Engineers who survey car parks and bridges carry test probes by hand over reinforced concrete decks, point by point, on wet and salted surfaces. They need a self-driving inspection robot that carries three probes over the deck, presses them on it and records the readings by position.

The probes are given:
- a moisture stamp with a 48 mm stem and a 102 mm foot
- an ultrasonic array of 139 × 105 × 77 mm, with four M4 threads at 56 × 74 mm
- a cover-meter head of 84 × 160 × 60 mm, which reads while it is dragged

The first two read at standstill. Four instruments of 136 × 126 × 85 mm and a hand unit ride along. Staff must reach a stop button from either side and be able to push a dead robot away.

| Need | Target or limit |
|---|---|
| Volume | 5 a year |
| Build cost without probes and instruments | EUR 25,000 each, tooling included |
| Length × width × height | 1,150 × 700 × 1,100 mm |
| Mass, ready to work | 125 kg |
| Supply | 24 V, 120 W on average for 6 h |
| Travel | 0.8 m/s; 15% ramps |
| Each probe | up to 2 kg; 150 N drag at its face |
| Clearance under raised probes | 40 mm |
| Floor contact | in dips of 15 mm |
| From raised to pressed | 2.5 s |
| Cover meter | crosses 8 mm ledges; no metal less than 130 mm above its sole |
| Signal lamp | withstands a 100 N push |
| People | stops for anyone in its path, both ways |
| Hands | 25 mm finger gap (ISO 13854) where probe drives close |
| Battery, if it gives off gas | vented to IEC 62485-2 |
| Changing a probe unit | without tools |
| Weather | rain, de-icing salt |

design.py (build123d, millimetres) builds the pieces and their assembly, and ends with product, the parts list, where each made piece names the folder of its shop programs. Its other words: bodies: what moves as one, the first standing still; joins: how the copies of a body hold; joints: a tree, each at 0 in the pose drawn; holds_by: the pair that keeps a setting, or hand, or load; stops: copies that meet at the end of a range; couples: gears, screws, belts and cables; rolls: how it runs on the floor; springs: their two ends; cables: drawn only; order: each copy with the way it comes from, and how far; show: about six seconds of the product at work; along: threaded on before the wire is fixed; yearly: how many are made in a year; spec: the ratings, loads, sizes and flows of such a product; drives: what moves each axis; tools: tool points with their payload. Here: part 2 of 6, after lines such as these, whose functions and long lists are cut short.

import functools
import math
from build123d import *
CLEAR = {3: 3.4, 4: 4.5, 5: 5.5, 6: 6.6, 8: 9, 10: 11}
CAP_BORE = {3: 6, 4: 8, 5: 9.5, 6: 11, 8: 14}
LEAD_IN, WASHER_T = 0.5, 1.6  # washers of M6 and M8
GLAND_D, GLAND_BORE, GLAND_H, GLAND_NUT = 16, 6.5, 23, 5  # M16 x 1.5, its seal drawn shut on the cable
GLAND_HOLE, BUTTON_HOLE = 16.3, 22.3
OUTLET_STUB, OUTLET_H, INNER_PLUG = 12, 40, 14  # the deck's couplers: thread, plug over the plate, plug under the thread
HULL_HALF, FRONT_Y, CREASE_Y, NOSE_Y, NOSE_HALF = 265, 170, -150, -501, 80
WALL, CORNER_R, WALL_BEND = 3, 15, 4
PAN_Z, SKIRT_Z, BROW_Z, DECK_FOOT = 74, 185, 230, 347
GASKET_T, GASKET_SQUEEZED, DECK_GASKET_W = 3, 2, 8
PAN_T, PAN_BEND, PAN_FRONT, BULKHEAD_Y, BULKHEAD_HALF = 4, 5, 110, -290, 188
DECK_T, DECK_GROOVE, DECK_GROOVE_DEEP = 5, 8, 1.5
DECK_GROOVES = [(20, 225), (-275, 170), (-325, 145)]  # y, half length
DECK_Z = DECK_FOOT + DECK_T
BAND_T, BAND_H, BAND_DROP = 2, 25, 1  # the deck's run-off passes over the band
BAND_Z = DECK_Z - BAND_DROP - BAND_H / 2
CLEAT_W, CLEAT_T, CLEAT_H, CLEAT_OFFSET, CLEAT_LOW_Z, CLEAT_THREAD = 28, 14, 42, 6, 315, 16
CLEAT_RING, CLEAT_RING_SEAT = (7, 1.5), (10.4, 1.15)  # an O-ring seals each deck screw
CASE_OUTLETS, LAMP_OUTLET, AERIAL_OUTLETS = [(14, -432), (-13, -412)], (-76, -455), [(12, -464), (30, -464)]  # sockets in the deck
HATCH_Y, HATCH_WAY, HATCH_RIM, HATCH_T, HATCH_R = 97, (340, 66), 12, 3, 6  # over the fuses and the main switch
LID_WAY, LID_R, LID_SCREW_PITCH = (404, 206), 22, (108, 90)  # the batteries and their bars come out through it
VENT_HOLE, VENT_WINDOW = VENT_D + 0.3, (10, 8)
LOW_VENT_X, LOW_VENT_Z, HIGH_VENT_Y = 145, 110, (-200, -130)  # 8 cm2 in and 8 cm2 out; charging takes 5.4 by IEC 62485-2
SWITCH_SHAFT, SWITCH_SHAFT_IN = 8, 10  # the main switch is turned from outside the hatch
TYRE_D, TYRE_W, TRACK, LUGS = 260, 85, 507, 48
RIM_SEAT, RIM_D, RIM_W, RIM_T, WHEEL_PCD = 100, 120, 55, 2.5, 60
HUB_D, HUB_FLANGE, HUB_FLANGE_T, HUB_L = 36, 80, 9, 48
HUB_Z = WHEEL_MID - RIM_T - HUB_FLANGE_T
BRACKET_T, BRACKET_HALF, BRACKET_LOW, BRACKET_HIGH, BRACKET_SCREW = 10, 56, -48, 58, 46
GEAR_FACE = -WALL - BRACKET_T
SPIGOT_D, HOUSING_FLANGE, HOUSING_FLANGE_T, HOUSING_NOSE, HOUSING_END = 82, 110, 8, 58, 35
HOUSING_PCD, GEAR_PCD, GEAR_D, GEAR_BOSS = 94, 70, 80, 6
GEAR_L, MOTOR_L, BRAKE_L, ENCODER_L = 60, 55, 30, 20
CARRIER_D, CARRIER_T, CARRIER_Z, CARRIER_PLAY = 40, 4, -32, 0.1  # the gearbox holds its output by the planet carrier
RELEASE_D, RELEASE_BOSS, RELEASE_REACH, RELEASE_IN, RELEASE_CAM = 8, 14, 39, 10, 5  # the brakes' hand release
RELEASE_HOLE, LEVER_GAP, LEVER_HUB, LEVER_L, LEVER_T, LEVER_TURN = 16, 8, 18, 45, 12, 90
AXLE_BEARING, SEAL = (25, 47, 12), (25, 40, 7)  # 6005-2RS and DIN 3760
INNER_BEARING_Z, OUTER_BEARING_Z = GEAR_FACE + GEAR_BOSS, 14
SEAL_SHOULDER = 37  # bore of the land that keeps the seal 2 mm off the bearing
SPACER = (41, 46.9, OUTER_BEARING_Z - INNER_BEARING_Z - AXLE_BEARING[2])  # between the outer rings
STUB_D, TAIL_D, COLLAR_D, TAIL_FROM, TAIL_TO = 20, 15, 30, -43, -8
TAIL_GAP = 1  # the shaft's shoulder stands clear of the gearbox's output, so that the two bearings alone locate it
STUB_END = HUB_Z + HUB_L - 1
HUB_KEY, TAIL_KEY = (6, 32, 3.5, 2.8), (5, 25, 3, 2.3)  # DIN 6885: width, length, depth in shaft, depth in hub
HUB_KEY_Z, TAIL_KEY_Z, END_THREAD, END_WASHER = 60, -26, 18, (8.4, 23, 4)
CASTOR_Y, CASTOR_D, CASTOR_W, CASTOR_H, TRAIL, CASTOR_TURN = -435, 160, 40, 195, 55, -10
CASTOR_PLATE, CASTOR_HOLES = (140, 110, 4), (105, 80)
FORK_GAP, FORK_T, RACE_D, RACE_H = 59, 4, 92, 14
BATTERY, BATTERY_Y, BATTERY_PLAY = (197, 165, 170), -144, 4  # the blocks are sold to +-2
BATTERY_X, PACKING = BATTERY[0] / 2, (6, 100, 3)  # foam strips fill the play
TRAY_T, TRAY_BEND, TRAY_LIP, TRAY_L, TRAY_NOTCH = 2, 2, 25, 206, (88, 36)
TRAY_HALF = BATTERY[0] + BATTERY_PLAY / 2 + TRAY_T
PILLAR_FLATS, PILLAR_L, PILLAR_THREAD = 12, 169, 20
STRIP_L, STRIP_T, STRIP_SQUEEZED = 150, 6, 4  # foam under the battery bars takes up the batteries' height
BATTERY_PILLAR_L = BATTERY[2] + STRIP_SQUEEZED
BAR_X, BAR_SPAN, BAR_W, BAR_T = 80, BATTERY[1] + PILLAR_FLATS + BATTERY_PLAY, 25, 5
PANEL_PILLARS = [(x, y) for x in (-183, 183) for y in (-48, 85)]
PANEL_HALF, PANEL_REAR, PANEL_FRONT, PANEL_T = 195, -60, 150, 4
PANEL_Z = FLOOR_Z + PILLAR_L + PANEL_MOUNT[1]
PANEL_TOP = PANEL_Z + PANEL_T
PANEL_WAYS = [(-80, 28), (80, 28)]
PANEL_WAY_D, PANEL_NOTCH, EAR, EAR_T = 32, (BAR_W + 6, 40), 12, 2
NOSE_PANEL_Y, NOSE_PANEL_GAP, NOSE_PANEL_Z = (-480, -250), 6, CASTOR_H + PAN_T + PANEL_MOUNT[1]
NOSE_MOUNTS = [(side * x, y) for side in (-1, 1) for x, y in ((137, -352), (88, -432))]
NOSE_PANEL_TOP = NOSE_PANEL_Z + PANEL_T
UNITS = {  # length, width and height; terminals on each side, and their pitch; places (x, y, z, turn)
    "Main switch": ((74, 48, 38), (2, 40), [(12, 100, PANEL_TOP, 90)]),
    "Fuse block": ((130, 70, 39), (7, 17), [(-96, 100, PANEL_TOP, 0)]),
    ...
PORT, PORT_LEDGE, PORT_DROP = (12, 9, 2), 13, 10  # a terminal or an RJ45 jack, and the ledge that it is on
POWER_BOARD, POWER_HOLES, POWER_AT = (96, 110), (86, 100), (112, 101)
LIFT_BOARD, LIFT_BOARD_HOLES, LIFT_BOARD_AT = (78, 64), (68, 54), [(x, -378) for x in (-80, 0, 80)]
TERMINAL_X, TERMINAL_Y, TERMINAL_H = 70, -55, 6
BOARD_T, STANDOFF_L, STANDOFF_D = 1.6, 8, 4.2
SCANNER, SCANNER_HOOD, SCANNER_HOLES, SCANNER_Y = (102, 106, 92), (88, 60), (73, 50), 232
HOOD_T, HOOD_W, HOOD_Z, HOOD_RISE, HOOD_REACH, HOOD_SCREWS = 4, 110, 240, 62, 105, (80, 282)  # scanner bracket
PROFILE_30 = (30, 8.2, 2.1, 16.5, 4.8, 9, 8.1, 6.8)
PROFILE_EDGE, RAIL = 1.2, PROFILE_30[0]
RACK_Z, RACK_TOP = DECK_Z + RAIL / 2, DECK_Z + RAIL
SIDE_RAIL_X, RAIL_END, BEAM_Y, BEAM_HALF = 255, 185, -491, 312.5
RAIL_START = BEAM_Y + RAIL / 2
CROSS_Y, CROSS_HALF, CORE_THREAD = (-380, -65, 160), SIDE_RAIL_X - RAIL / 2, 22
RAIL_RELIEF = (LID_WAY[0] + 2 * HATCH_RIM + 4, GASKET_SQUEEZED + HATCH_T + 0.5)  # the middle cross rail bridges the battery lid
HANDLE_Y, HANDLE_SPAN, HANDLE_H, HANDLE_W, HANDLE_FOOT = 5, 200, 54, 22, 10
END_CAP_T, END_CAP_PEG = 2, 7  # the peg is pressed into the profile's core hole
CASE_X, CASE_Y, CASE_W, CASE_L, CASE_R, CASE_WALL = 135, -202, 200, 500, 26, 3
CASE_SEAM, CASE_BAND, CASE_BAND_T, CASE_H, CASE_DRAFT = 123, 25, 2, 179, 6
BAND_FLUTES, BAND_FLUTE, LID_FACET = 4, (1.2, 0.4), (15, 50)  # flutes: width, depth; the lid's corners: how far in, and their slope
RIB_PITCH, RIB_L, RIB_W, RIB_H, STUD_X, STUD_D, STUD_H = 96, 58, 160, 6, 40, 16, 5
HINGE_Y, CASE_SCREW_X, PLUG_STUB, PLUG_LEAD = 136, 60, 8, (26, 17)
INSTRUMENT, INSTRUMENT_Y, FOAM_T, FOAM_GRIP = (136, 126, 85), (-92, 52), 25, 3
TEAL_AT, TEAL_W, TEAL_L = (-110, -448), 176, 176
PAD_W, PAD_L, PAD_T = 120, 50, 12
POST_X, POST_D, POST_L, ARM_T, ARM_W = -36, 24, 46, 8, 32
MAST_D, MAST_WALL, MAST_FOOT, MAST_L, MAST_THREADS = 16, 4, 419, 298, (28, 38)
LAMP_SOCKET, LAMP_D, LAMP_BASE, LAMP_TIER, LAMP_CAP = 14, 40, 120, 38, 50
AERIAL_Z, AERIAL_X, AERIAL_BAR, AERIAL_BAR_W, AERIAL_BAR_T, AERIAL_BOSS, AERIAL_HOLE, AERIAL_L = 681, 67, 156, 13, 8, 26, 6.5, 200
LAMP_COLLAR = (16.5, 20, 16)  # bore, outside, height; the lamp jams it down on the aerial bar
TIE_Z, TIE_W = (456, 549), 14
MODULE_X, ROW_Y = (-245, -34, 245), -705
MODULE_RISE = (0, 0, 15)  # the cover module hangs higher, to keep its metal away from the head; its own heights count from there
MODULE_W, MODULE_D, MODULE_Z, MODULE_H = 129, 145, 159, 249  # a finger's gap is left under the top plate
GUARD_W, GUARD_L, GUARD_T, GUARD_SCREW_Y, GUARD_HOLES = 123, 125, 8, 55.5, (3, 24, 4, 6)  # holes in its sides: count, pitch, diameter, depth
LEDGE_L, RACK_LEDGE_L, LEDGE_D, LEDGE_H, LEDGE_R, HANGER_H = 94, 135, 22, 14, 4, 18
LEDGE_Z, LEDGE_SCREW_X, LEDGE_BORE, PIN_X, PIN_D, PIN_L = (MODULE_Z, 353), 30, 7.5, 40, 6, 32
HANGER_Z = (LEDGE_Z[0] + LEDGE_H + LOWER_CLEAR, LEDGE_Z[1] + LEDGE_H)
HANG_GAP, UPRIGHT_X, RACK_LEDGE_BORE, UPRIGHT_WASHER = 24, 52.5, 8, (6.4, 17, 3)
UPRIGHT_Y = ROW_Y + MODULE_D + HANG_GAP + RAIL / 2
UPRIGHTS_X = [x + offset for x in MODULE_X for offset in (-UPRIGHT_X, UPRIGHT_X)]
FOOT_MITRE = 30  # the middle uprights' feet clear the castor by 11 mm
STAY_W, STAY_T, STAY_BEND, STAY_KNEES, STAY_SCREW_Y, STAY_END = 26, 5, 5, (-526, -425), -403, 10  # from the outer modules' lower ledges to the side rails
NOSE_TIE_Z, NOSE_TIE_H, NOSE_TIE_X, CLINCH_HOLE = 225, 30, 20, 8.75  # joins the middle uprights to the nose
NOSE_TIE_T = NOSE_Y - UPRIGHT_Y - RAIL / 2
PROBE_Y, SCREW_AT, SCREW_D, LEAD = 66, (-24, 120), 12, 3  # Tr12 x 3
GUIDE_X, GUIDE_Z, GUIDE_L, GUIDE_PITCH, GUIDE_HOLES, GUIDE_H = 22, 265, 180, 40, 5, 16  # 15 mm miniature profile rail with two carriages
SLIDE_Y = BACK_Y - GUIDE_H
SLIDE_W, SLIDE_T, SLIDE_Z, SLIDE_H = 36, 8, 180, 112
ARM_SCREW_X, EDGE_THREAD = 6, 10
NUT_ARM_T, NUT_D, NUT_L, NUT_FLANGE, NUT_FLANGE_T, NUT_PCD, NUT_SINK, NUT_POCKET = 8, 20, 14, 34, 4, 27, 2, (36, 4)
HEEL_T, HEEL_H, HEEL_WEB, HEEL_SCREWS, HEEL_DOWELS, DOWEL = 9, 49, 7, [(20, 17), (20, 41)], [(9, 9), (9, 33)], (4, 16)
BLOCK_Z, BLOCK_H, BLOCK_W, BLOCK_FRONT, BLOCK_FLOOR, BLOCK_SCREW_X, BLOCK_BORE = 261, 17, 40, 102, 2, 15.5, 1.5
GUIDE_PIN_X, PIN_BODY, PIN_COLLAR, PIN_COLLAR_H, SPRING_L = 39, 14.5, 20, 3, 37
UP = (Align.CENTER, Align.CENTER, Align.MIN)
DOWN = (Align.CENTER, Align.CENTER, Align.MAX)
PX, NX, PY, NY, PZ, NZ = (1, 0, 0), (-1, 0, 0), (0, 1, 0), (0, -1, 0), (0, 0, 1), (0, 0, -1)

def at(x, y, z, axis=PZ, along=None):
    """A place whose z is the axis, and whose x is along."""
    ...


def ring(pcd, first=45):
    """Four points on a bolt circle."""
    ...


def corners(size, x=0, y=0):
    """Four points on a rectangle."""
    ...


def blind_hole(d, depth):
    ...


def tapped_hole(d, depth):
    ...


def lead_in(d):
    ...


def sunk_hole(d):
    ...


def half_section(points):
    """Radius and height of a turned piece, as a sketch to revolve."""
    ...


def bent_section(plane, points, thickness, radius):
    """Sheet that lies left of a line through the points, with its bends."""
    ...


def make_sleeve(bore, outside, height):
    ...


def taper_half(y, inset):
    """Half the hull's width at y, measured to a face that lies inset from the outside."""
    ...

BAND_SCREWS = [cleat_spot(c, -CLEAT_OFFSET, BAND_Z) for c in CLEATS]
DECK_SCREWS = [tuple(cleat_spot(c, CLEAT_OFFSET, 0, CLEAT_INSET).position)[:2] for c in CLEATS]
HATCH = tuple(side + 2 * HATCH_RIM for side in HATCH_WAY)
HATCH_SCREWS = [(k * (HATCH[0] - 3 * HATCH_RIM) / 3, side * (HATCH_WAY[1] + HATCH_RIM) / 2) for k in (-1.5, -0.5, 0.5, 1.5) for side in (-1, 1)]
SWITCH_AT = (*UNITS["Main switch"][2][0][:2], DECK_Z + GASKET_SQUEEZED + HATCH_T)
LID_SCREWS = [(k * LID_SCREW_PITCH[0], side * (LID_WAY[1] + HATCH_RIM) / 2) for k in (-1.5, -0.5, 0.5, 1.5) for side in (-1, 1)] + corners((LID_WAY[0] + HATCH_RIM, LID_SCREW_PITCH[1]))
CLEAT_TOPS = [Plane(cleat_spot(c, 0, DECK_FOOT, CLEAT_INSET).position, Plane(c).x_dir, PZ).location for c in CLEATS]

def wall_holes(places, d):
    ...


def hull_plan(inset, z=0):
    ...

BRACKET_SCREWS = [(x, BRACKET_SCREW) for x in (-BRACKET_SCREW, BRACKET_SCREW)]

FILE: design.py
def make_deck():
    with BuildPart() as deck:
        extrude(hull_plan(0), DECK_T)
        with Locations(*DECK_SCREWS):
            Hole(CLEAR[6] / 2)
        with Locations(*CASE_OUTLETS, LAMP_OUTLET):
            Hole(GLAND_HOLE / 2)
        with Locations(*AERIAL_OUTLETS):
            Hole(AERIAL_HOLE / 2)
        for y, way, radius, threads in ((HATCH_Y, HATCH_WAY, HATCH_R, HATCH_SCREWS), (BATTERY_Y, LID_WAY, LID_R, LID_SCREWS)):
            with BuildSketch(), Locations((0, y)):
                RectangleRounded(*way, radius)
                with Locations(*threads):
                    Circle(2)
            extrude(amount=DECK_T, mode=Mode.SUBTRACT)
        with BuildSketch(Plane.XY.offset(DECK_T)):
            for y, half in DECK_GROOVES:
                with Locations((0, y)):
                    SlotCenterToCenter(2 * half, DECK_GROOVE)
        extrude(amount=-DECK_GROOVE_DEEP, mode=Mode.SUBTRACT)
    return deck.part


def make_deck_gasket():
    """One closed ring under the deck's rim, notched for the cleats."""
    with BuildPart() as gasket:
        extrude(hull_plan(0), -GASKET_T)
        extrude(hull_plan(DECK_GASKET_W), -GASKET_T, mode=Mode.SUBTRACT)
        with Locations(*[Pos(0, 0, -DECK_FOOT) * top for top in CLEAT_TOPS]):
            Box(CLEAT_W + 2, CLEAT_T, GASKET_T, align=DOWN, mode=Mode.SUBTRACT)
    return gasket.part


def hatch_plan():
    with BuildSketch() as plan:
        RectangleRounded(*HATCH, HATCH_R + HATCH_RIM / 2)
        with Locations(*HATCH_SCREWS):
            Circle(CLEAR[4] / 2, mode=Mode.SUBTRACT)
    return plan.sketch


def make_hatch():
    with BuildPart() as hatch:
        extrude(hatch_plan(), HATCH_T)
        with Locations((SWITCH_AT[0], SWITCH_AT[1] - HATCH_Y)):
            Hole(SWITCH_SHAFT / 2 + 2)
    return hatch.part


def make_hatch_gasket():
    with BuildPart() as gasket:
        with BuildSketch():
            add(hatch_plan())
            RectangleRounded(*HATCH_WAY, HATCH_R, mode=Mode.SUBTRACT)
        extrude(amount=-GASKET_T)
    return gasket.part


def battery_lid_plan():
    with BuildSketch() as plan:
        RectangleRounded(LID_WAY[0] + 2 * HATCH_RIM, LID_WAY[1] + 2 * HATCH_RIM, LID_R + HATCH_RIM)
        with Locations(*LID_SCREWS):
            Circle(CLEAR[4] / 2, mode=Mode.SUBTRACT)
    return plan.sketch


def make_battery_lid():
    """It is the hull's highest point, so the charging gas leaves by its vents."""
    with BuildPart() as lid:
        extrude(battery_lid_plan(), HATCH_T)
        with Locations(*[(0, y - BATTERY_Y) for y in HIGH_VENT_Y]):
            Hole(VENT_HOLE / 2)
    return lid.part


def make_battery_lid_gasket():
    with BuildPart() as gasket:
        with BuildSketch():
            add(battery_lid_plan())
            RectangleRounded(*LID_WAY, LID_R, mode=Mode.SUBTRACT)
        extrude(amount=-GASKET_T)
    return gasket.part


def make_edge_band():
    """Half of the deck's black edge; the left half is the same, turned over."""
    with BuildPart() as band:
        extrude(hull_plan(-BAND_T), BAND_H / 2, both=True)
        extrude(hull_plan(0), BAND_H / 2, both=True, mode=Mode.SUBTRACT)
        split(bisect_by=Plane.YZ.offset(0.3))
        wall_holes([Pos(0, 0, -BAND_Z) * p for p in BAND_SCREWS[:3]], CLEAR[6])
    return band.part


def make_cleat():
    with BuildPart() as cleat:
        Box(CLEAT_W, CLEAT_T, CLEAT_H, align=DOWN)
        with Locations((CLEAT_OFFSET, 0)):
            tapped_hole(6, CLEAT_THREAD)
            blind_hole(*CLEAT_RING_SEAT)
        with Locations(*[at(-CLEAT_OFFSET, 0, z - DECK_FOOT, PY) for z in (CLEAT_LOW_Z, BAND_Z)]):
            Hole(3)
    return cleat.part


# Wheel drive

def make_drive_bracket():
    with BuildPart() as bracket:
        with BuildSketch():
            with Locations((0, (BRACKET_LOW + BRACKET_HIGH) / 2)):
                RectangleRounded(2 * BRACKET_HALF, BRACKET_HIGH - BRACKET_LOW, 6)
        extrude(amount=-BRACKET_T)
        Hole(SPIGOT_D / 2)
        lead_in(SPIGOT_D)
        with Locations(*ring(HOUSING_PCD), *BRACKET_SCREWS):
            Hole(3)
    return bracket.part


def housing_outline():
    """Radius and height of the bearing housing's outside and of its bore, from the gearbox's face outward."""
    c, spigot, flange, nose = LEAD_IN, SPIGOT_D / 2 - 0.03, HOUSING_FLANGE / 2, HOUSING_NOSE / 2
    seat, seal, land, shoulder = AXLE_BEARING[1] / 2, SEAL[1] / 2, SEAL_SHOULDER / 2, OUTER_BEARING_Z + AXLE_BEARING[2]
    outside = [(spigot - c, GEAR_FACE), (spigot, GEAR_FACE + c), (spigot, 0), (flange - c, 0), (flange, c), (flange, HOUSING_FLANGE_T - c), (flange - c, HOUSING_FLANGE_T), (nose, HOUSING_FLANGE_T), (nose, HOUSING_END - 1), (nose - 1, HOUSING_END)]
    bore = [(seat + c, GEAR_FACE), (seat, GEAR_FACE + c), (seat, shoulder), (land, shoulder), (land, HOUSING_END - SEAL[2]), (seal, HOUSING_END - SEAL[2]), (seal, HOUSING_END - c), (seal + c, HOUSING_END)]
    return outside, bore


def make_bearing_housing():
    outside, bore = housing_outline()
    with BuildPart() as housing:
        revolve(half_section(outside + bore[::-1]), Axis.Z)
        with Locations(*ring(HOUSING_PCD)):
            Hole(CLEAR[6] / 2)
        with Locations(*ring(GEAR_PCD, 0)):
            Hole(CLEAR[5] / 2)
    return housing.part


def make_bearing_spacer():
    with BuildPart() as spacer:
        Cylinder(SPACER[1] / 2, SPACER[2], align=UP)
        chamfer(spacer.edges().filter_by(GeomType.CIRCLE), 0.3)
        Hole(SPACER[0] / 2)
    return spacer.part


def shaft_outline():
    c, tail, seat, collar, stub = LEAD_IN, TAIL_D / 2 - 0.01, AXLE_BEARING[0] / 2 + 0.005, COLLAR_D / 2, STUB_D / 2 - 0.01
    shoulder = INNER_BEARING_Z + AXLE_BEARING[2]
    return [(tail - c, TAIL_FROM), (tail, TAIL_FROM + c), (tail, TAIL_TO), (seat - c, TAIL_TO), (seat, TAIL_TO + c), (seat, shoulder), (collar, shoulder),
            (collar, OUTER_BEARING_Z), (seat, OUTER_BEARING_Z), (seat, HUB_Z - 2), (seat - 0.7, HUB_Z), (stub, HUB_Z), (stub, STUB_END - c), (stub - c, STUB_END)]


def key_place(d, key, z):
    """The floor of a keyway, which faces +x."""
    return at(d / 2 - key[2], 0, z, PX, PZ)


def make_wheel_shaft():
    with BuildPart() as shaft:
        revolve(half_section([(0, TAIL_FROM), *shaft_outline(), (0, STUB_END)]), Axis.Z)
        for d, key, z in ((STUB_D, HUB_KEY, HUB_KEY_Z), (TAIL_D, TAIL_KEY, TAIL_KEY_Z)):
            with BuildSketch(Plane(key_place(d, key, z))):
                SlotOverall(key[1], key[0])
            extrude(amount=key[0], mode=Mode.SUBTRACT)
        with Locations((0, 0, STUB_END)):
            tapped_hole(8, END_THREAD)
    return shaft.part


def hub_outline():
    c, flange, boss, bore = LEAD_IN, HUB_FLANGE / 2, HUB_D / 2, STUB_D / 2
    outside = [(flange - c, 0), (flange, c), (flange, HUB_FLANGE_T - c), (flange - c, HUB_FLANGE_T), (boss, HUB_FLANGE_T), (boss, HUB_L - 4), (boss - 4, HUB_L)]
    return outside, [(bore + c, 0), (bore, c), (bore, HUB_L)]


def make_hub():
    outside, bore = hub_outline()
    with BuildPart() as hub:
        revolve(half_section(outside + bore[::-1]), Axis.Z)
        Box(STUB_D / 2 + HUB_KEY[3], HUB_KEY[0], HUB_L, align=(Align.MIN, Align.CENTER, Align.MIN), mode=Mode.SUBTRACT)
        with Locations(*ring(WHEEL_PCD)):
            Hole(4)
    return hub.part


def make_rim():
    """Two dished steel halves, back to back."""
    seat, lip, t, w = RIM_SEAT / 2, RIM_D / 2, RIM_T, RIM_W / 2
    half = [(seat - 6, 0.1), (seat, 7), (seat, w), (lip, w), (lip, w + t + 2), (lip - t, w + t + 2), (lip - t - 1, w + t), (seat - t + 2, w + t), (seat - t, w + t - 2), (seat - t, 8), (seat - 7.5, t), (HUB_D / 2 + 0.15, t)]
    with BuildPart() as rim:
        revolve(half_section(half + [(r, -z) for r, z in half[::-1]]), Axis.Z)
        with Locations(*ring(WHEEL_PCD)):
            Hole(CLEAR[8] / 2)
        with Locations(Location((seat - 2, 0, 12), (0, -35, 0))):  # valve
            Cylinder(3.5, 20, align=UP)
    return rim.part


def tyre_section(inset):
    r, w = TYRE_D / 2 - inset, TYRE_W / 2 - inset
    with BuildSketch(Plane.XZ) as section:
        with BuildLine():
            Polyline((RIM_SEAT / 2 + inset, 0), (RIM_SEAT / 2 + inset, RIM_W / 2 - inset), (RIM_D / 2 + 1, RIM_W / 2 - inset))
            ThreePointArc((RIM_D / 2 + 1, RIM_W / 2 - inset), (92, w), (r - 11, w - 9))
            ThreePointArc((r - 11, w - 9), (r - 5.5, w - 15), (r - 2.5, w - 23))
            TangentArc((r, 0), (r - 2.5, w - 23), tangent=(0, 1))
            mirror(about=Plane.XZ)
        make_face()
    return section.sketch


def make_tyre():
    with BuildPart() as groove:
        with BuildSketch(Plane.XZ):
            Polygon(*[(TYRE_D / 2 + r, z) for r, z in ((3, 13), (-3.5, 13), (-7, 24), (-13.5, 31.5), (-27, 38.5), (-27, 44), (3, 44))], align=None)
        extrude(amount=2, both=True)
    with BuildPart() as tyre:
        revolve(tyre_section(0), Axis.Z)
        with BuildSketch(Plane.XZ):  # ribs of the tread
            with Locations(*[(TYRE_D / 2, z) for z in (-17, -6, 6, 17)]):
                Rectangle(9, 2.5)
        revolve(axis=Axis.Z, mode=Mode.SUBTRACT)
        revolve(tyre_section(7), Axis.Z, mode=Mode.SUBTRACT)
        with PolarLocations(0, LUGS, 90 / LUGS):  # shoulder blocks
            add([groove.part, groove.part.rotate(Axis.X, 180).rotate(Axis.Z, 180 / LUGS)], mode=Mode.SUBTRACT)
    return tyre.part


def make_wheel_gearbox():
    with BuildPart() as gearbox:
        Cylinder(GEAR_D / 2, GEAR_L, align=DOWN)
        Cylinder(AXLE_BEARING[1] / 2 - 0.03, GEAR_BOSS, align=UP)
        with Locations((0, 0, GEAR_BOSS)):
            blind_hole(SEAL[1], GEAR_BOSS)
        blind_hole(26.1, 36)
        with Locations((0, 0, CARRIER_Z)):
            blind_hole(CARRIER_D + 2 * CARRIER_PLAY, CARRIER_T)
        with Locations(*ring(GEAR_PCD, 0)):
            blind_hole(5, 12)
    return gearbox.part


def make_gearbox_output():
    """The keyed hollow shaft of the gearbox."""
    with BuildPart() as output:
        with Locations((0, 0, TAIL_TO - TAIL_GAP - GEAR_FACE)):
            Cylinder(13, 39.9, align=DOWN)
            blind_hole(TAIL_D, 36)
            Box(TAIL_D / 2 + TAIL_KEY[3], TAIL_KEY[0], 36, align=(Align.MIN, Align.CENTER, Align.MAX), mode=Mode.SUBTRACT)
        with Locations((0, 0, CARRIER_Z - CARRIER_PLAY)):
            Cylinder(CARRIER_D / 2, CARRIER_T - 2 * CARRIER_PLAY, align=DOWN)
    return output.part


def make_motor_can(d, length, lead=0):
    """One stage of a gear motor, with a stub for its lead."""
    with BuildPart() as can:
        Cylinder(d / 2, length, align=DOWN)
        chamfer(can.edges().group_by(Axis.Z)[0], 1)
        if lead:
            with Locations(at(0, 0, -length / 2, PY)):
                Cylinder(lead / 2, GEAR_D / 2, align=UP)
    return can.part


def make_wheel_brake():
    """Its release cam is reached from either side; a lug in each socket stops the lever."""
    sockets = [at(side * RELEASE_REACH, 0, -BRAKE_L / 2, (side, 0, 0), (0, 0, -side)) for side in (1, -1)]
    with BuildPart() as brake:
        add(make_motor_can(64, BRAKE_L, lead=8))
        with Locations(*sockets):
            Cylinder(RELEASE_BOSS / 2, RELEASE_REACH, align=DOWN)
            blind_hole(RELEASE_D + 0.1, RELEASE_IN + RELEASE_CAM)
            with Locations((0, 0, -RELEASE_IN)):
                Box(RELEASE_D / 2 + 0.5, RELEASE_D / 2 + 0.5, RELEASE_CAM, align=(Align.MAX, Align.MIN, Align.MAX))
    return brake.part


def make_brake_lever():
    """Its origin is on the hull's face. It points down while the brake works; a quarter turn holds the brake open."""
    cam = PAN_FRONT - RELEASE_REACH + RELEASE_IN
    with BuildPart() as lever:
        with BuildSketch(Plane.XY.offset(LEVER_GAP)):
            Circle(LEVER_HUB / 2)
            with Locations((0, LEVER_L / 2)):
                SlotCenterToCenter(LEVER_L, LEVER_HUB / 2, rotation=90)
        extrude(amount=LEVER_T)
        with Locations((0, 0, LEVER_GAP)):
            Cylinder(RELEASE_D / 2, LEVER_GAP + cam + RELEASE_CAM, align=DOWN)
        with Locations((0, 0, -cam)):
            Box(RELEASE_D, RELEASE_D, RELEASE_CAM, align=(Align.MIN, Align.CENTER, Align.MAX), mode=Mode.SUBTRACT)
    return lever.part


# Castor; the wheel trails at +x

CASTOR_AXLE = Location((TRAIL, 0, CASTOR_D / 2 - CASTOR_H), (90, 0, 0))


def make_castor_plate():
    with BuildPart() as plate:
        with BuildSketch():
            RectangleRounded(*CASTOR_PLATE[:2], 12)
            with Locations(*corners(CASTOR_HOLES)):
                Circle(CLEAR[10] / 2, mode=Mode.SUBTRACT)
        extrude(amount=-CASTOR_PLATE[2])
        with Locations((0, 0, -CASTOR_PLATE[2])):
            Cone(RACE_D / 2 - 3, RACE_D / 2 - 12, RACE_H / 2 - 0.1, align=DOWN)
            Cylinder(7, RACE_H + FORK_T + 1, align=DOWN)
        with Locations((0, 0, -CASTOR_PLATE[2] - RACE_H - FORK_T - 0.1)):  # king pin's head
            Cylinder(11, 4, align=DOWN)
    return plate.part


def make_castor_fork():
    top, axle, outer = -CASTOR_PLATE[2] - RACE_H, CASTOR_D / 2 - CASTOR_H, FORK_GAP / 2 + FORK_T
    with BuildPart() as fork:
        with BuildSketch(Plane.XY.offset(top)):  # pressed cheeks, which wrap round ahead of the wheel
            with Locations((-RACE_D / 2 + outer - 6, 0)):
                Circle(outer)
                Rectangle(2 * RACE_D, 2 * outer, align=(Align.MIN, Align.CENTER))
        extrude(amount=-CASTOR_H)
        with BuildSketch(Plane.XY.offset(top - FORK_T)):
            with Locations((-RACE_D / 2 + outer - 6, 0)):
                Circle(FORK_GAP / 2)
                Rectangle(2 * RACE_D, FORK_GAP, align=(Align.MIN, Align.CENTER))
        extrude(amount=-CASTOR_H, mode=Mode.SUBTRACT)
        with BuildSketch(Plane.XZ):
            Polygon((-RACE_D / 2 - 6, top), (-RACE_D / 2 - 6, top - 16), (TRAIL - 15, axle - 15), (TRAIL + 21, axle + 3), (RACE_D / 2, top), align=None)
            with Locations((TRAIL, axle)):
                Circle(22)
        extrude(amount=RACE_D, both=True, mode=Mode.INTERSECT)
        with Locations((0, 0, top)):
            Cylinder(RACE_D / 2 - 3, RACE_H / 2, align=UP)
            Hole(7.1, RACE_H)
        with Locations(CASTOR_AXLE):
            Cylinder(6, 2 * outer + 20)
        with BuildSketch(Plane(CASTOR_AXLE)):
            RegularPolygon(9.5, 6, major_radius=False)
        extrude(amount=outer + 8, both=True)
        with Locations(CASTOR_AXLE):
            add(make_sleeve(12, 30, FORK_GAP).moved(Pos(0, 0, -FORK_GAP / 2)), mode=Mode.SUBTRACT)
    return fork.part


def make_castor_disc():
    half = [(6.1, FORK_GAP / 2 - 0.2), (14, FORK_GAP / 2 - 0.2), (16, 23), (32, 22), (44, 18), (49, 14), (52, 19), (54, 19)]
    with BuildPart() as disc:
        revolve(half_section(half + [(r, -z) for r, z in half[::-1]]), Axis.Z)
    return disc.part


def make_castor_tyre():
    with BuildPart() as tyre:
        Cylinder(CASTOR_D / 2, CASTOR_W)
        fillet(tyre.edges().filter_by(GeomType.CIRCLE), 14)
        Hole(54)
    return tyre.part


# Supply and electronics

def make_battery():
    with BuildPart() as battery:
        with BuildSketch():
            RectangleRounded(*BATTERY[:2], 6)
        extrude(amount=BATTERY[2])
        chamfer(battery.edges().group_by(Axis.Z)[0], 2)
        with Locations((0, TERMINAL_Y, BATTERY[2])), GridLocations(2 * TERMINAL_X, 0, 2, 1):
            Box(20, 20, TERMINAL_H, align=UP)
    return battery.part


def make_battery_tray():
    with BuildPart() as tray:
        extrude(bent_section(Plane.XZ, [(-TRAY_HALF, TRAY_LIP), (-TRAY_HALF, 0), (TRAY_HALF, 0), (TRAY_HALF, TRAY_LIP)], TRAY_T, TRAY_BEND), TRAY_L / 2, both=True)
        with Locations(*corners((2 * TRAY_HALF, TRAY_L))):
            Box(*TRAY_NOTCH, TRAY_LIP, align=UP, mode=Mode.SUBTRACT)
        with Locations(*corners((2 * BAR_X, BAR_SPAN))):
            Hole(CLEAR[6] / 2)
    return tray.part


def make_pillar(length=PILLAR_L):
    with BuildPart() as pillar:
        with BuildSketch():
            RegularPolygon(PILLAR_FLATS / 2, 6, major_radius=False)
        extrude(amount=length)
        with Locations(at(0, 0, length), at(0, 0, 0, NZ)):
            tapped_hole(6, PILLAR_THREAD)
    return pillar.part


def make_battery_pillar():
    return make_pillar(BATTERY_PILLAR_L)


def make_battery_strip():
    with BuildPart() as strip:
        Box(BAR_W, STRIP_L, STRIP_T, align=DOWN)
    return strip.part


def make_battery_packing():
    with BuildPart() as strip:
        Box(*PACKING, align=UP)
    return strip.part


def make_battery_bar():
    with BuildPart() as bar:
        with BuildSketch():
            RectangleRounded(BAR_W, BAR_SPAN + 20, 4)
            with GridLocations(0, BAR_SPAN, 1, 2):
                Circle(CLEAR[6] / 2, mode=Mode.SUBTRACT)
        extrude(amount=BAR_T)
    return bar.part


def unit_places(name):
    return [Location((x, y, z), (0, 0, turn)) for x, y, z, turn in UNITS[name][2]]


UNIT_SCREWS = [place * Pos(end * (UNITS[name][0][0] + EAR) / 2, 0, EAR_T) for name in UNITS for place in unit_places(name) for end in (-1, 1)]
POWER_PLACE = Location((*POWER_AT, PANEL_Z + STANDOFF_L), (0, 0, -90))
POWER_STUDS = corners(POWER_HOLES[::-1], *POWER_AT)
LIFT_BOARD_STUDS = [point for place in LIFT_BOARD_AT for point in corners(LIFT_BOARD_HOLES, *place)]


def unit_threads(top):
    return [(p.position.X, p.position.Y) for p in UNIT_SCREWS if abs(p.position.Z - EAR_T - top) < 1]


def make_panel():
    """The plate that carries the power electronics."""
    with BuildPart() as panel:
        with BuildSketch():
            with Locations((0, (PANEL_FRONT + PANEL_REAR) / 2)):
                RectangleRounded(2 * PANEL_HALF, PANEL_FRONT - PANEL_REAR, 8)
            with Locations((-BAR_X, PANEL_REAR), (BAR_X, PANEL_REAR)):  # the battery bars come off with the panel in place
                RectangleRounded(*PANEL_NOTCH, 4, mode=Mode.SUBTRACT)
        extrude(amount=PANEL_T)
        with Locations(*PANEL_PILLARS):
            Hole(CLEAR[6] / 2)
        with Locations(*PANEL_WAYS):
            Hole(PANEL_WAY_D / 2)
        with Locations(*unit_threads(PANEL_TOP)):
            Hole(2)
        with Locations(*POWER_STUDS):
            Hole(STANDOFF_D / 2)
    return panel.part


def make_nose_panel():
    """The plate over the castor that carries the control electronics."""
    right = [(taper_half(y, WALL + NOSE_PANEL_GAP), y) for y in NOSE_PANEL_Y]
    with BuildPart() as panel:
        with BuildSketch() as plan:
            Polygon(*right, *[(-x, y) for x, y in right[::-1]], align=None)
            fillet(plan.vertices(), CORNER_R)
        extrude(amount=PANEL_T)
        with Locations(*NOSE_MOUNTS):
            Hole(CLEAR[6] / 2)
        with Locations(*unit_threads(NOSE_PANEL_TOP)):
            Hole(2)
        with Locations(*LIFT_BOARD_STUDS):
            Hole(STANDOFF_D / 2)
    return panel.part


def make_unit(name):
    """A boxed electric unit with two ears and a row of terminals along each side."""
    (length, width, height), (count, pitch), _ = UNITS[name]
    core = width - 2 * PORT_LEDGE
    with BuildPart() as unit:
        Box(length + 2 * EAR, 2 * EAR, EAR_T, align=UP)
        Box(length, core, height, align=UP)
        Box(length, width, height - PORT_DROP, align=UP)
        with GridLocations(length + EAR, 0, 2, 1):
            Hole(CLEAR[4] / 2)
        with Locations((0, 0, height - PORT_DROP)), GridLocations(pitch, width - PORT_LEDGE, count, 2):
            Box(*PORT, align=DOWN, mode=Mode.SUBTRACT)
        with Locations((0, 0, height)):
            if name == "Fuse block":  # blade fuses
                with GridLocations(pitch, 0, 5, 1):
                    Box(5, 19, 4, align=UP)
            elif name == "Main switch":
                blind_hole(SWITCH_SHAFT, SWITCH_SHAFT_IN)
            elif name in ("Computer", "Servo amplifier"):  # cooling ribs
                with GridLocations(0, core / 5, 1, 4):
                    Box(length, 4, 6, align=DOWN, mode=Mode.SUBTRACT)
    return unit.part


def make_switch_handle():
    with BuildPart() as handle:
        Cylinder(18, 4, align=UP)
        with BuildSketch():
            SlotOverall(34, 10)
        extrude(amount=18, taper=4)
        Cylinder(SWITCH_SHAFT / 2, SWITCH_AT[2] - PANEL_TOP - UNITS["Main switch"][0][2] + SWITCH_SHAFT_IN, align=DOWN)
    return handle.part


def make_board(size, holes):
    with BuildPart() as board:
        with BuildSketch():
            Rectangle(*size)
            with Locations(*corners(holes)):
                Circle(1.6, mode=Mode.SUBTRACT)
        extrude(amount=BOARD_T)
    return board.part


def make_power_board():
    return make_board(POWER_BOARD, POWER_HOLES)


def make_lift_board():
    return make_board(LIFT_BOARD, LIFT_BOARD_HOLES)


def make_scanner_bracket():
    with BuildPart() as bracket:
        extrude(bent_section(Plane.YZ, [(0, HOOD_RISE), (0, 0), (HOOD_REACH, 0)], HOOD_T, PAN_BEND), HOOD_W / 2, both=True)
        with Locations(*corners(SCANNER_HOLES, 0, SCANNER_Y - FRONT_Y)):
            Hole(CLEAR[5] / 2)
        wall_holes([at(x * HOOD_SCREWS[0] / 2, 0, HOOD_SCREWS[1] - HOOD_Z, PY) for x in (-1, 1)], CLEAR[6])
    return bracket.part


def make_scanner():
    with BuildPart() as scanner:
        with BuildSketch() as plan:
            Rectangle(*SCANNER[:2])
            fillet(plan.vertices().group_by(Axis.Y)[-1], 36)
        extrude(amount=-SCANNER[2])
        with Locations(*corners(SCANNER_HOLES)):
            blind_hole(5, 8)
    return scanner.part


def make_scanner_hood():
    r, height = SCANNER_HOOD[0] / 2, SCANNER_HOOD[1]
    with BuildPart() as hood:
        revolve(half_section([(0, 0), (r, 0), (r, -8), (r - 10, -10), (r - 1, 16 - height), (r + 2, 14 - height), (r + 2, 3 - height), (r - 1, -height), (0, -height)]), Axis.Z)
    return hood.part


# Rack

def profile_outline(profile):
    side, slot, lip, room, room_deep, deep, floor, _ = profile
    h = side / 2
    half = [(h - PROFILE_EDGE, h), (slot / 2, h), (slot / 2, h - lip), (room / 2, h - lip), (room / 2, h - room_deep), (floor / 2, h - deep)]
    face = half + [(-u, v) for u, v in half[::-1]]
    return face + [(-v, u) for u, v in face] + [(-u, -v) for u, v in face] + [(v, -u) for u, v in face]


def profile_section(profile, plane):
    with BuildSketch(plane) as section:
        Polygon(*profile_outline(profile), align=None)
        Circle(profile[7] / 2, mode=Mode.SUBTRACT)
    return section.sketch


def screw_seats(places, d):
    """The screws' heads lie on the floor of a slot, not on its lips."""
    with Locations(*places):
        CounterBoreHole(CLEAR[d] / 2, CAP_BORE[d] / 2, PROFILE_30[5])


def deck_screw_seats(xs):
    screw_seats([(x, 0, RAIL / 2) for x in xs], 6)


SIDE_RAIL_SEATS = [y - RAIL_START for y in (DECK_SCREWS[1][1], STAY_SCREW_Y)]
BEAM_SEATS = [at(x, -RAIL / 2, 0, NY) for x in (-SIDE_RAIL_X, SIDE_RAIL_X)]


def cross_rail_seats(side):
    return [at(y - RAIL_START, -side * RAIL / 2, 0, (0, -side, 0)) for y in CROSS_Y]


def make_side_rail(side=1):
    """It runs along its own x, from the beam to the front."""
    with BuildPart() as rail:
        extrude(profile_section(PROFILE_30, Plane.YZ), RAIL_END - RAIL_START)
        with Locations(at(0, 0, 0, NX)):
            blind_hole(8, CORE_THREAD)
        screw_seats(cross_rail_seats(side), 8)
        deck_screw_seats(SIDE_RAIL_SEATS)
    return rail.part


def make_left_side_rail():
    return make_side_rail(-1)


def make_cross_rail(screw_x=None):
    with BuildPart() as rail:
        extrude(profile_section(PROFILE_30, Plane.YZ), CROSS_HALF, both=True)
        with Locations(at(CROSS_HALF, 0, 0, PX), at(-CROSS_HALF, 0, 0, NX)):
            blind_hole(8, CORE_THREAD)
        if screw_x:
            deck_screw_seats([-screw_x, screw_x])
    return rail.part


def make_middle_cross_rail():
    """Two rack screws free it for a change of batteries."""
    with BuildPart() as rail:
        add(make_cross_rail())
        with Locations((0, 0, -RAIL / 2)):
            Box(RAIL_RELIEF[0], RAIL, RAIL_RELIEF[1], align=UP, mode=Mode.SUBTRACT)
    return rail.part


def make_front_cross_rail():
    return make_cross_rail(DECK_SCREWS[0][0])


def make_beam():
    with BuildPart() as beam:
        extrude(profile_section(PROFILE_30, Plane.YZ), BEAM_HALF, both=True)
        screw_seats(BEAM_SEATS, 8)
        with Locations(*[at(x, 0, 0, PY) for x in UPRIGHTS_X]):
            Hole(CLEAR[6] / 2)
        deck_screw_seats([x for x, _ in DECK_SCREWS[2::3]])
    return beam.part


def make_upright():
    with BuildPart() as upright:
        extrude(profile_section(PROFILE_30, Plane.XY), RACK_TOP - MODULE_Z)
    return upright.part


def make_middle_upright():
    with BuildPart() as upright:
        add(make_upright())
        split(bisect_by=Plane(Location((0, -RAIL / 2, 0), (FOOT_MITRE, 0, 0))))
    return upright.part


STAY_FOOT_Y, STAY_SHIFT = UPRIGHT_Y - RAIL / 2 - HANG_GAP / 2, (SIDE_RAIL_X - MODULE_X[2]) / 2
STAY_RISES, STAY_REACH = [(DECK_Z - MODULE_Z - rise) / 2 for rise in MODULE_RISE[::-2]], (STAY_SCREW_Y - STAY_FOOT_Y) / 2  # the right stay's rise and the left one's


def make_stay(rise=STAY_RISES[0]):
    """Its origin is halfway between its screws; the left one is steeper, and lies end for end."""
    knee = (STAY_KNEES[1] - STAY_KNEES[0]) / 2
    slope = math.atan2(rise, knee)
    shift, low, high = STAY_T / 2 * math.tan(slope / 2), -rise - STAY_T / 2, rise - STAY_T / 2
    line = [(-STAY_REACH - STAY_END, low), (shift - knee, low), (shift + knee, high), (STAY_REACH + STAY_END, high)]
    with BuildPart() as stay:
        extrude(bent_section(Plane.YZ, line, STAY_T, STAY_BEND), STAY_W / 2, both=True)
        with Locations((-STAY_SHIFT, -STAY_REACH), (STAY_SHIFT, STAY_REACH)):
            Hole(CLEAR[6] / 2)
    return stay.part


def make_left_stay():
    return make_stay(STAY_RISES[1])


TIE_SCREWS = [(x, 0) for x in (-UPRIGHT_X, UPRIGHT_X)]


def make_nose_tie():
    """Its face toward the nose is z = 0."""
    with BuildPart() as tie:
        with BuildSketch():
            RectangleRounded(2 * UPRIGHT_X + RAIL, NOSE_TIE_H, 4)
        extrude(amount=-NOSE_TIE_T)
        with Locations(*TIE_SCREWS):
            sunk_hole(6)
        with GridLocations(2 * NOSE_TIE_X, 0, 2, 1):
            Hole(CLEAR[6] / 2)
    return tie.part


def make_end_cap():
    with BuildPart() as cap:
        with BuildSketch():
            RectangleRounded(RAIL, RAIL, 2)
        extrude(amount=END_CAP_T)
        chamfer(cap.edges().group_by(Axis.Z)[-1], 0.8)
        Cylinder(END_CAP_PEG / 2, 10, align=DOWN)
    return cap.part


def make_bow_handle():
    end = HANDLE_SPAN / 2
    with BuildPart() as handle:
        with BuildSketch(Plane.YZ) as bow:
            Trapezoid(2 * end + 30, HANDLE_H, 84, align=(Align.CENTER, Align.MIN))
            fillet(bow.vertices().group_by(Axis.Y)[-1], 22)
            with BuildSketch(mode=Mode.SUBTRACT) as grip:
                Trapezoid(2 * end - 26, HANDLE_H - 12, 86, align=(Align.CENTER, Align.MIN))
                fillet(grip.vertices().group_by(Axis.Y)[-1], 14)
        extrude(amount=HANDLE_W / 2, both=True)
        fillet(handle.edges().filter_by(Plane.YZ).filter_by(lambda e: e.center().Z > 1), 3)
        with Locations((0, 0, HANDLE_H)), GridLocations(0, HANDLE_SPAN, 1, 2):
            CounterBoreHole(CLEAR[6] / 2, CAP_BORE[6] / 2, HANDLE_H - HANDLE_FOOT)
    return handle.part


def make_rail_tie():
    with BuildPart() as tie:
        with BuildSketch(Plane.XZ):
            RectangleRounded(RAIL + 6, RAIL + 6, 4)
            with Locations((RAIL / 2 + 1.5, -RAIL / 2)):  # its free end
                Rectangle(3, 36)
            Rectangle(RAIL, RAIL, mode=Mode.SUBTRACT)
        extrude(amount=TIE_W / 2 + 1, both=True)
    return tie.part


def make_bulkhead_coupler():
    """The cover meter's lead is plugged in below, the lead to its instrument above."""
    with BuildPart() as coupler:
        with Locations((0, 2, 0)):
            Box(34, 4, 22)
        with Locations((9, 12, 0)):
            Cylinder(9, 30)
        with Locations(at(-9, 4, 0, PY)):
            Hole(CLEAR[6] / 2, 5)
    return coupler.part


# Cases; their hinges are on the outer sides, their latches between them

def case_plan(inset, z):
    with BuildSketch(Plane.XY.offset(z)) as plan:
        RectangleRounded(CASE_W - 2 * inset, CASE_L - 2 * inset, max(CASE_R - inset / 2, 8))
    return plan.sketch


CASE_FOOT = CASE_SEAM - CASE_BAND

CASE_SCREWS = [(x, y - CASE_Y) for x in (-CASE_SCREW_X, CASE_SCREW_X) for y in CROSS_Y[:2]]
PORT_X, PORT_Y = CASE_W / 2 - CASE_BAND_T, CASE_L / 2 - CASE_BAND_T
CASE_PORTS = {  # plugs in the right and the left tub
    1: [at(-PORT_X, 80, 50, NX, NY), at(30, PORT_Y, 40, PY, PZ)],
    -1: [at(PORT_X, 100, 50, PX), at(-PORT_X, -90, 34, NX, NZ), at(-PORT_X, -50, 62, NX, NZ), at(-PORT_X, 5, 50, NX, NY)],
}


def make_case_tub(which):
    t = CASE_BAND_T
    with BuildPart() as tub:
        loft([case_plan(t + CASE_DRAFT, 0), case_plan(t, CASE_FOOT), case_plan(t, CASE_SEAM)], ruled=True)
        with BuildSketch(Plane.XZ.offset(-HINGE_Y), Plane.XZ.offset(HINGE_Y)):  # bumpers under the hinges and the latches
            Polygon((80, 8), (PORT_X + 9, 8), (PORT_X + 10, 38), (PORT_X - 2, 52), (80, 52), align=None)
            mirror(about=Plane.YZ)
        extrude(amount=16, both=True)
        with Locations(*CASE_PORTS[which]):  # flats for the plugs
            Cylinder(15, 12, align=DOWN)
        loft([case_plan(t + CASE_DRAFT + CASE_WALL, CASE_WALL), case_plan(t + CASE_WALL, CASE_FOOT), case_plan(t + CASE_WALL, CASE_SEAM)], ruled=True, mode=Mode.SUBTRACT)
        with Locations(*CASE_PORTS[which]):
            blind_hole(GLAND_D, 14)
        with Locations(*CASE_SCREWS):
            Hole(CLEAR[6] / 2)
    return tub.part


def lid_facets(depth):
    """Planes that cut the lid's four top corners, or lie that deep under them."""
    reach, slope = LID_FACET[0], math.radians(LID_FACET[1])
    corner = Vector(CASE_W / 2 - CASE_R, CASE_L / 2 - CASE_R) + Vector(1, 1).normalized() * (CASE_R - CASE_BAND_T - reach - 9)
    outs = [(i, j, Vector(i * math.sin(slope), j * math.sin(slope), math.sqrt(2) * math.cos(slope)).normalized()) for i in (-1, 1) for j in (-1, 1)]
    return [Plane(Vector(i * corner.X, j * corner.Y, CASE_H - CASE_SEAM) - out * depth, z_dir=-out) for i, j, out in outs]


def make_case_lid():
    t, top = CASE_BAND_T, CASE_H - CASE_SEAM
    with BuildPart() as room:
        loft([case_plan(t + CASE_WALL, 0), case_plan(t + CASE_WALL, CASE_BAND), case_plan(t + 8, top - 10), case_plan(t + 16, top - CASE_WALL)], ruled=True)
        for facet in lid_facets(CASE_WALL):
            split(bisect_by=facet)
    with BuildPart() as lid:
        loft([case_plan(t, 0), case_plan(t, CASE_BAND), case_plan(t + 5, top - 9), case_plan(t + 8, top - 3), case_plan(t + 15, top)], ruled=True)
        for facet in lid_facets(0):
            split(bisect_by=facet)
        with BuildSketch(Plane.XY.offset(top)):
            with GridLocations(0, RIB_PITCH, 1, 5):
                RectangleRounded(RIB_W, RIB_L, 6)
        extrude(amount=RIB_H, taper=25)
        with Locations((0, 0, top + RIB_H)), GridLocations(2 * STUD_X, RIB_PITCH, 2, 5):
            Cone(STUD_D / 2, STUD_D / 2 - 3, STUD_H, align=UP)
        add(room.part, mode=Mode.SUBTRACT)
    return lid.part


def make_case_band():
    width, deep = BAND_FLUTE
    with BuildPart() as band:
        extrude(case_plan(0, 0.2), CASE_BAND - 0.4)
        for z in [CASE_BAND * (k + 1) / (BAND_FLUTES + 1) - width / 2 for k in range(BAND_FLUTES)]:
            extrude(case_plan(-1, z), width, mode=Mode.SUBTRACT)
            extrude(case_plan(deep, z), width)
        extrude(case_plan(CASE_BAND_T, 0), CASE_BAND, mode=Mode.SUBTRACT)
    return band.part


def rivets(points, z):
    with Locations(*[(x, y, z) for x, y in points]):
        Cone(3, 1.8, 1.5, align=UP)


def make_case_handle():
    """A riveted plate with its bail folded up; z points out of the case and y up."""
    with BuildPart() as handle:
        with BuildSketch():
            with Locations((0, 10)):
                RectangleRounded(102, 44, 5)
        extrude(amount=2)
        rivets([(-36, 18), (0, 15), (36, 18)], 2)
        with Locations(at(0, -9, 5, PX)):
            Cylinder(4.5, 84)
        with BuildLine(Plane.XY.offset(5)):
            FilletPolyline((-40, -9), (-54, -9), (-52, 36), (52, 36), (54, -9), (40, -9), radius=9)
        with BuildSketch(Plane((-40, -9, 5), z_dir=NX)):
            Circle(2.8)
        sweep()
    return handle.part


def make_case_hinge():
    with BuildPart() as hinge:
        with BuildSketch():
            RectangleRounded(58, 44, 5)
        extrude(amount=1.5)
        rivets(corners((30, 30)), 1.5)
        with Locations(at(0, 0, 4, PX)):
            Cylinder(3.5, 62)
    return hinge.part


def make_case_latch():
    with BuildPart() as latch:
        Box(30, 44, 1.5, align=UP)
        with BuildSketch(Plane.YZ):
            Polygon((-42, 5), (-20, 1.5), (4, 1.5), (4, 10), (-16, 10), (-42, 7), align=None)
        extrude(amount=12, both=True)
        with Locations((0, 13, 0)):
            Box(20, 8, 7, align=UP)
    return latch.part


def make_case_plug(stub=PLUG_STUB):
    """A panel socket with its elbow plug; the lead leaves along y."""
    with BuildPart() as plug:
        Cylinder(GLAND_D / 2, stub, align=DOWN)
        Cylinder(13, 8, align=UP)
        Cylinder(10, 28, align=UP)
        fillet(plug.edges().group_by(Axis.Z)[-1], 5)
        with Locations(at(0, 0, PLUG_LEAD[1], PY)):
            Cylinder(8.5, PLUG_LEAD[0], align=UP)
    return plug.part


def make_lamp_plug():
    """An M16 panel coupler with the lamp's elbow plug, and the plug of its lead below."""
    with BuildPart() as plug:
        add(make_case_plug(OUTLET_STUB))
        Cylinder(GLAND_D / 2 - 1.5, OUTLET_STUB + INNER_PLUG, align=DOWN)
    return plug.part


def make_foam():
    with BuildPart() as foam:
        extrude(case_plan(CASE_BAND_T + CASE_DRAFT + CASE_WALL, 0), FOAM_T)
        with BuildSketch():
            with Locations(*[(0, y) for y in INSTRUMENT_Y]):
                RectangleRounded(INSTRUMENT[0] - FOAM_GRIP, INSTRUMENT[1] - FOAM_GRIP, 8)
            with Locations(*[(0, y - CASE_Y) for y in CROSS_Y[:2]]):
                SlotCenterToCenter(2 * CASE_SCREW_X, 20)
        extrude(amount=FOAM_T, mode=Mode.SUBTRACT)
    return foam.part


def make_instrument():
    with BuildPart() as instrument:
        with BuildSketch():
            RectangleRounded(*INSTRUMENT[:2], 8)
        extrude(amount=INSTRUMENT[2])
        with Locations((0, 12, INSTRUMENT[2])):  # display
            Box(90, 60, 1, align=DOWN, mode=Mode.SUBTRACT)
        with Locations((0, -42, INSTRUMENT[2])), GridLocations(22, 0, 5, 1):  # keys
            Cylinder(6, 2, align=UP)
    return instrument.part


TEAL_SEAM = [(-1, 24), (50, 26), (85, 33), (108, 35), (128, 31), (145, 25), (TEAL_L + 1, 27)]
TEAL_PLUG, TEAL_PLUG_L, TEAL_KNOB = at(-TEAL_W / 2, 22, 31, NX), 20, at(TEAL_W / 2, 138, 50, PX)


@functools.cache
def teal_body():
    with BuildPart() as body:
        with BuildSketch(Plane.YZ) as side:
            Polygon((0, 0), (80, 0), (108, -7), (TEAL_L, -7), (TEAL_L, 58), (130, 66), (0, 43), align=None)
            fillet(side.vertices().filter_by(lambda v: v.X not in (80, 108)), 16)
        extrude(amount=TEAL_W / 2, both=True)
        fillet(body.edges().filter_by(Plane.YZ), 7)
    return body.part


def teal_shell(mode):
    with BuildPart() as shell:
        add(teal_body())
        with BuildSketch(Plane.YZ):
            with BuildLine():
                Spline(*TEAL_SEAM)
                Polyline(TEAL_SEAM[-1], (TEAL_L + 1, 80), (-1, 80), TEAL_SEAM[0])
            make_face()
        extrude(amount=TEAL_W, both=True, mode=mode)
    return shell.part


def make_teal_top():
    with BuildPart() as top:
        add(teal_shell(Mode.INTERSECT))
        with Locations(TEAL_PLUG):  # socket and plug of its lead
            Cylinder(5, 4, align=UP)
            Cone(3.5, 2.5, TEAL_PLUG_L, align=UP)
        with Locations(TEAL_KNOB):
            Cylinder(7, 2, align=UP)
            Cylinder(4, 6, align=UP)
    return top.part


def make_teal_base():
    return teal_shell(Mode.SUBTRACT)


def make_pad():
    """Foam under the teal instrument, keyed on two studs of the lid."""
    with BuildPart() as pad:
        with BuildSketch():
            RectangleRounded(PAD_W, PAD_L, 4)
            with GridLocations(2 * STUD_X, 0, 2, 1):
                Circle(STUD_D / 2, mode=Mode.SUBTRACT)
        extrude(amount=PAD_T)
    return pad.part


# Mast

def make_mast_post():
    with BuildPart() as post:
        Cylinder(POST_D / 2, POST_L, align=UP)
        chamfer(post.edges().filter_by(GeomType.CIRCLE), LEAD_IN)
        Hole(CLEAR[6] / 2)
    return post.part


def make_mast_arm():
    with BuildPart() as arm:
        with BuildSketch():
            with Locations((POST_X / 2, 0)):
                SlotCenterToCenter(-POST_X, ARM_W)
            Circle(GLAND_HOLE / 2, mode=Mode.SUBTRACT)
            with Locations((POST_X, 0)):
                Circle(CLEAR[6] / 2, mode=Mode.SUBTRACT)
        extrude(amount=ARM_T)
    return arm.part


def make_mast_tube():
    with BuildPart() as tube:
        Cylinder(MAST_D / 2, MAST_L, align=UP)
        chamfer(tube.edges().filter_by(GeomType.CIRCLE), 1)
        Hole(MAST_D / 2 - MAST_WALL)
    return tube.part


def make_mast_grommet():
    """It grips the lamp's lead."""
    with BuildPart() as grommet:
        Cylinder(MAST_D / 2 - MAST_WALL, 8, align=UP)
        Cylinder(6, 2, align=DOWN)
        Hole(2.5)
    return grommet.part


def make_aerial_bar():
    """It is screwed onto the mast."""
    with BuildPart() as bar:
        with BuildSketch():
            RectangleRounded(AERIAL_BAR, AERIAL_BAR_W, 3)
            Circle(AERIAL_BOSS / 2)
        extrude(amount=AERIAL_BAR_T)
        Hole(MAST_D / 2)
        with GridLocations(2 * AERIAL_X, 0, 2, 1):
            Hole(AERIAL_HOLE / 2)
    return bar.part


def make_lamp_collar():
    return make_sleeve(*LAMP_COLLAR)


def make_aerial(whip):
    """A rod or a whip on its SMA bulkhead socket."""
    rod = [(6.5, 24), (6.5, 55), (4.2, 85), (3.5, AERIAL_L - 3), (2, AERIAL_L)] if whip else [(5.5, 24), (6, 25), (6, AERIAL_L - 3), (4, AERIAL_L)]
    with BuildPart() as aerial:
        revolve(half_section([(0, -16), (3, -16), (3, 0), (4.5, 0), (4.5, 3), (3.5, 3), (3.5, 9), (6, 9), (6, 24), *rod, (0, AERIAL_L)]), Axis.Z)
    return aerial.part


def make_lamp_base():
    r = LAMP_D / 2
    with BuildPart() as base:
        revolve(half_section([(MAST_D / 2, 0), (r - 4, 0), (r - 2, 3), (r - 2, 12), (r, 13), (r, 19), (r - 0.8, 20), (r, 21), (r, LAMP_BASE), (0, LAMP_BASE), (0, LAMP_SOCKET), (MAST_D / 2, LAMP_SOCKET)]), Axis.Z)
        with Locations((0, 0, 16)), PolarLocations(r, 10):  # sound holes
            Box(3, 5, 3, mode=Mode.SUBTRACT)
    return base.part


def make_lamp_tier(height):
    r = LAMP_D / 2
    with BuildPart() as tier:
        revolve(half_section([(0, 0), (r - 1, 0), (r, 1), (r, height - 1), (r - 1, height), (0, height)]), Axis.Z)
    return tier.part


AERIAL_LEADS = [(-2.2, MAST_D / 2 + 2.2), (2.2, MAST_D / 2 + 2.2)]


def make_mast_tie():
    with BuildPart() as tie:
        with BuildSketch():
            with Locations((0, 2.5)):
                SlotCenterToCenter(5, MAST_D + 3, rotation=90)
                SlotCenterToCenter(5, MAST_D, rotation=90, mode=Mode.SUBTRACT)
        extrude(amount=TIE_W)
    return tie.part


# Module housing; plates that stand are built with their outer face at z = 0, and y as their height

LEDGE_SCREWS = [(x, z + LEDGE_H / 2) for z in LEDGE_Z for x in (-LEDGE_SCREW_X, LEDGE_SCREW_X)]
HANGER_SCREWS = [(x, z + HANGER_H / 2) for z in HANGER_Z for x in (-LEDGE_SCREW_X, LEDGE_SCREW_X)]
GUIDE_SCREWS = [(GUIDE_X, GUIDE_Z + (k - (GUIDE_HOLES - 1) / 2) * GUIDE_PITCH) for k in range(GUIDE_HOLES)]
BLOCK_SCREWS = [(SCREW_AT[0] + x, BLOCK_Z + BLOCK_H / 2) for x in (-BLOCK_SCREW_X, BLOCK_SCREW_X)]
GUARD_SCREWS = [(0, MODULE_D / 2 + y) for y in (-GUARD_SCREW_Y, GUARD_SCREW_Y)]
GUARD_SIDE_HOLES = [at(side * GUARD_W / 2, MODULE_D / 2 + (k - 1) * GUARD_HOLES[1], GUARD_T / 2, (side, 0, 0)) for side in (-1, 1) for k in range(GUARD_HOLES[0])]
GUIDE_PINS = [(x, PROBE_Y) for x in (-GUIDE_PIN_X, GUIDE_PIN_X)]
NUT_SCREWS = [(SCREW_AT[0], SCREW_AT[1] + y) for y in (-NUT_PCD / 2, NUT_PCD / 2)]
ARM_SCREWS = [(GUIDE_X + x, SLIDE_Y - SLIDE_T / 2) for x in (-ARM_SCREW_X, ARM_SCREW_X)]
HEEL_Y = SLIDE_Y - SLIDE_T - HEEL_T
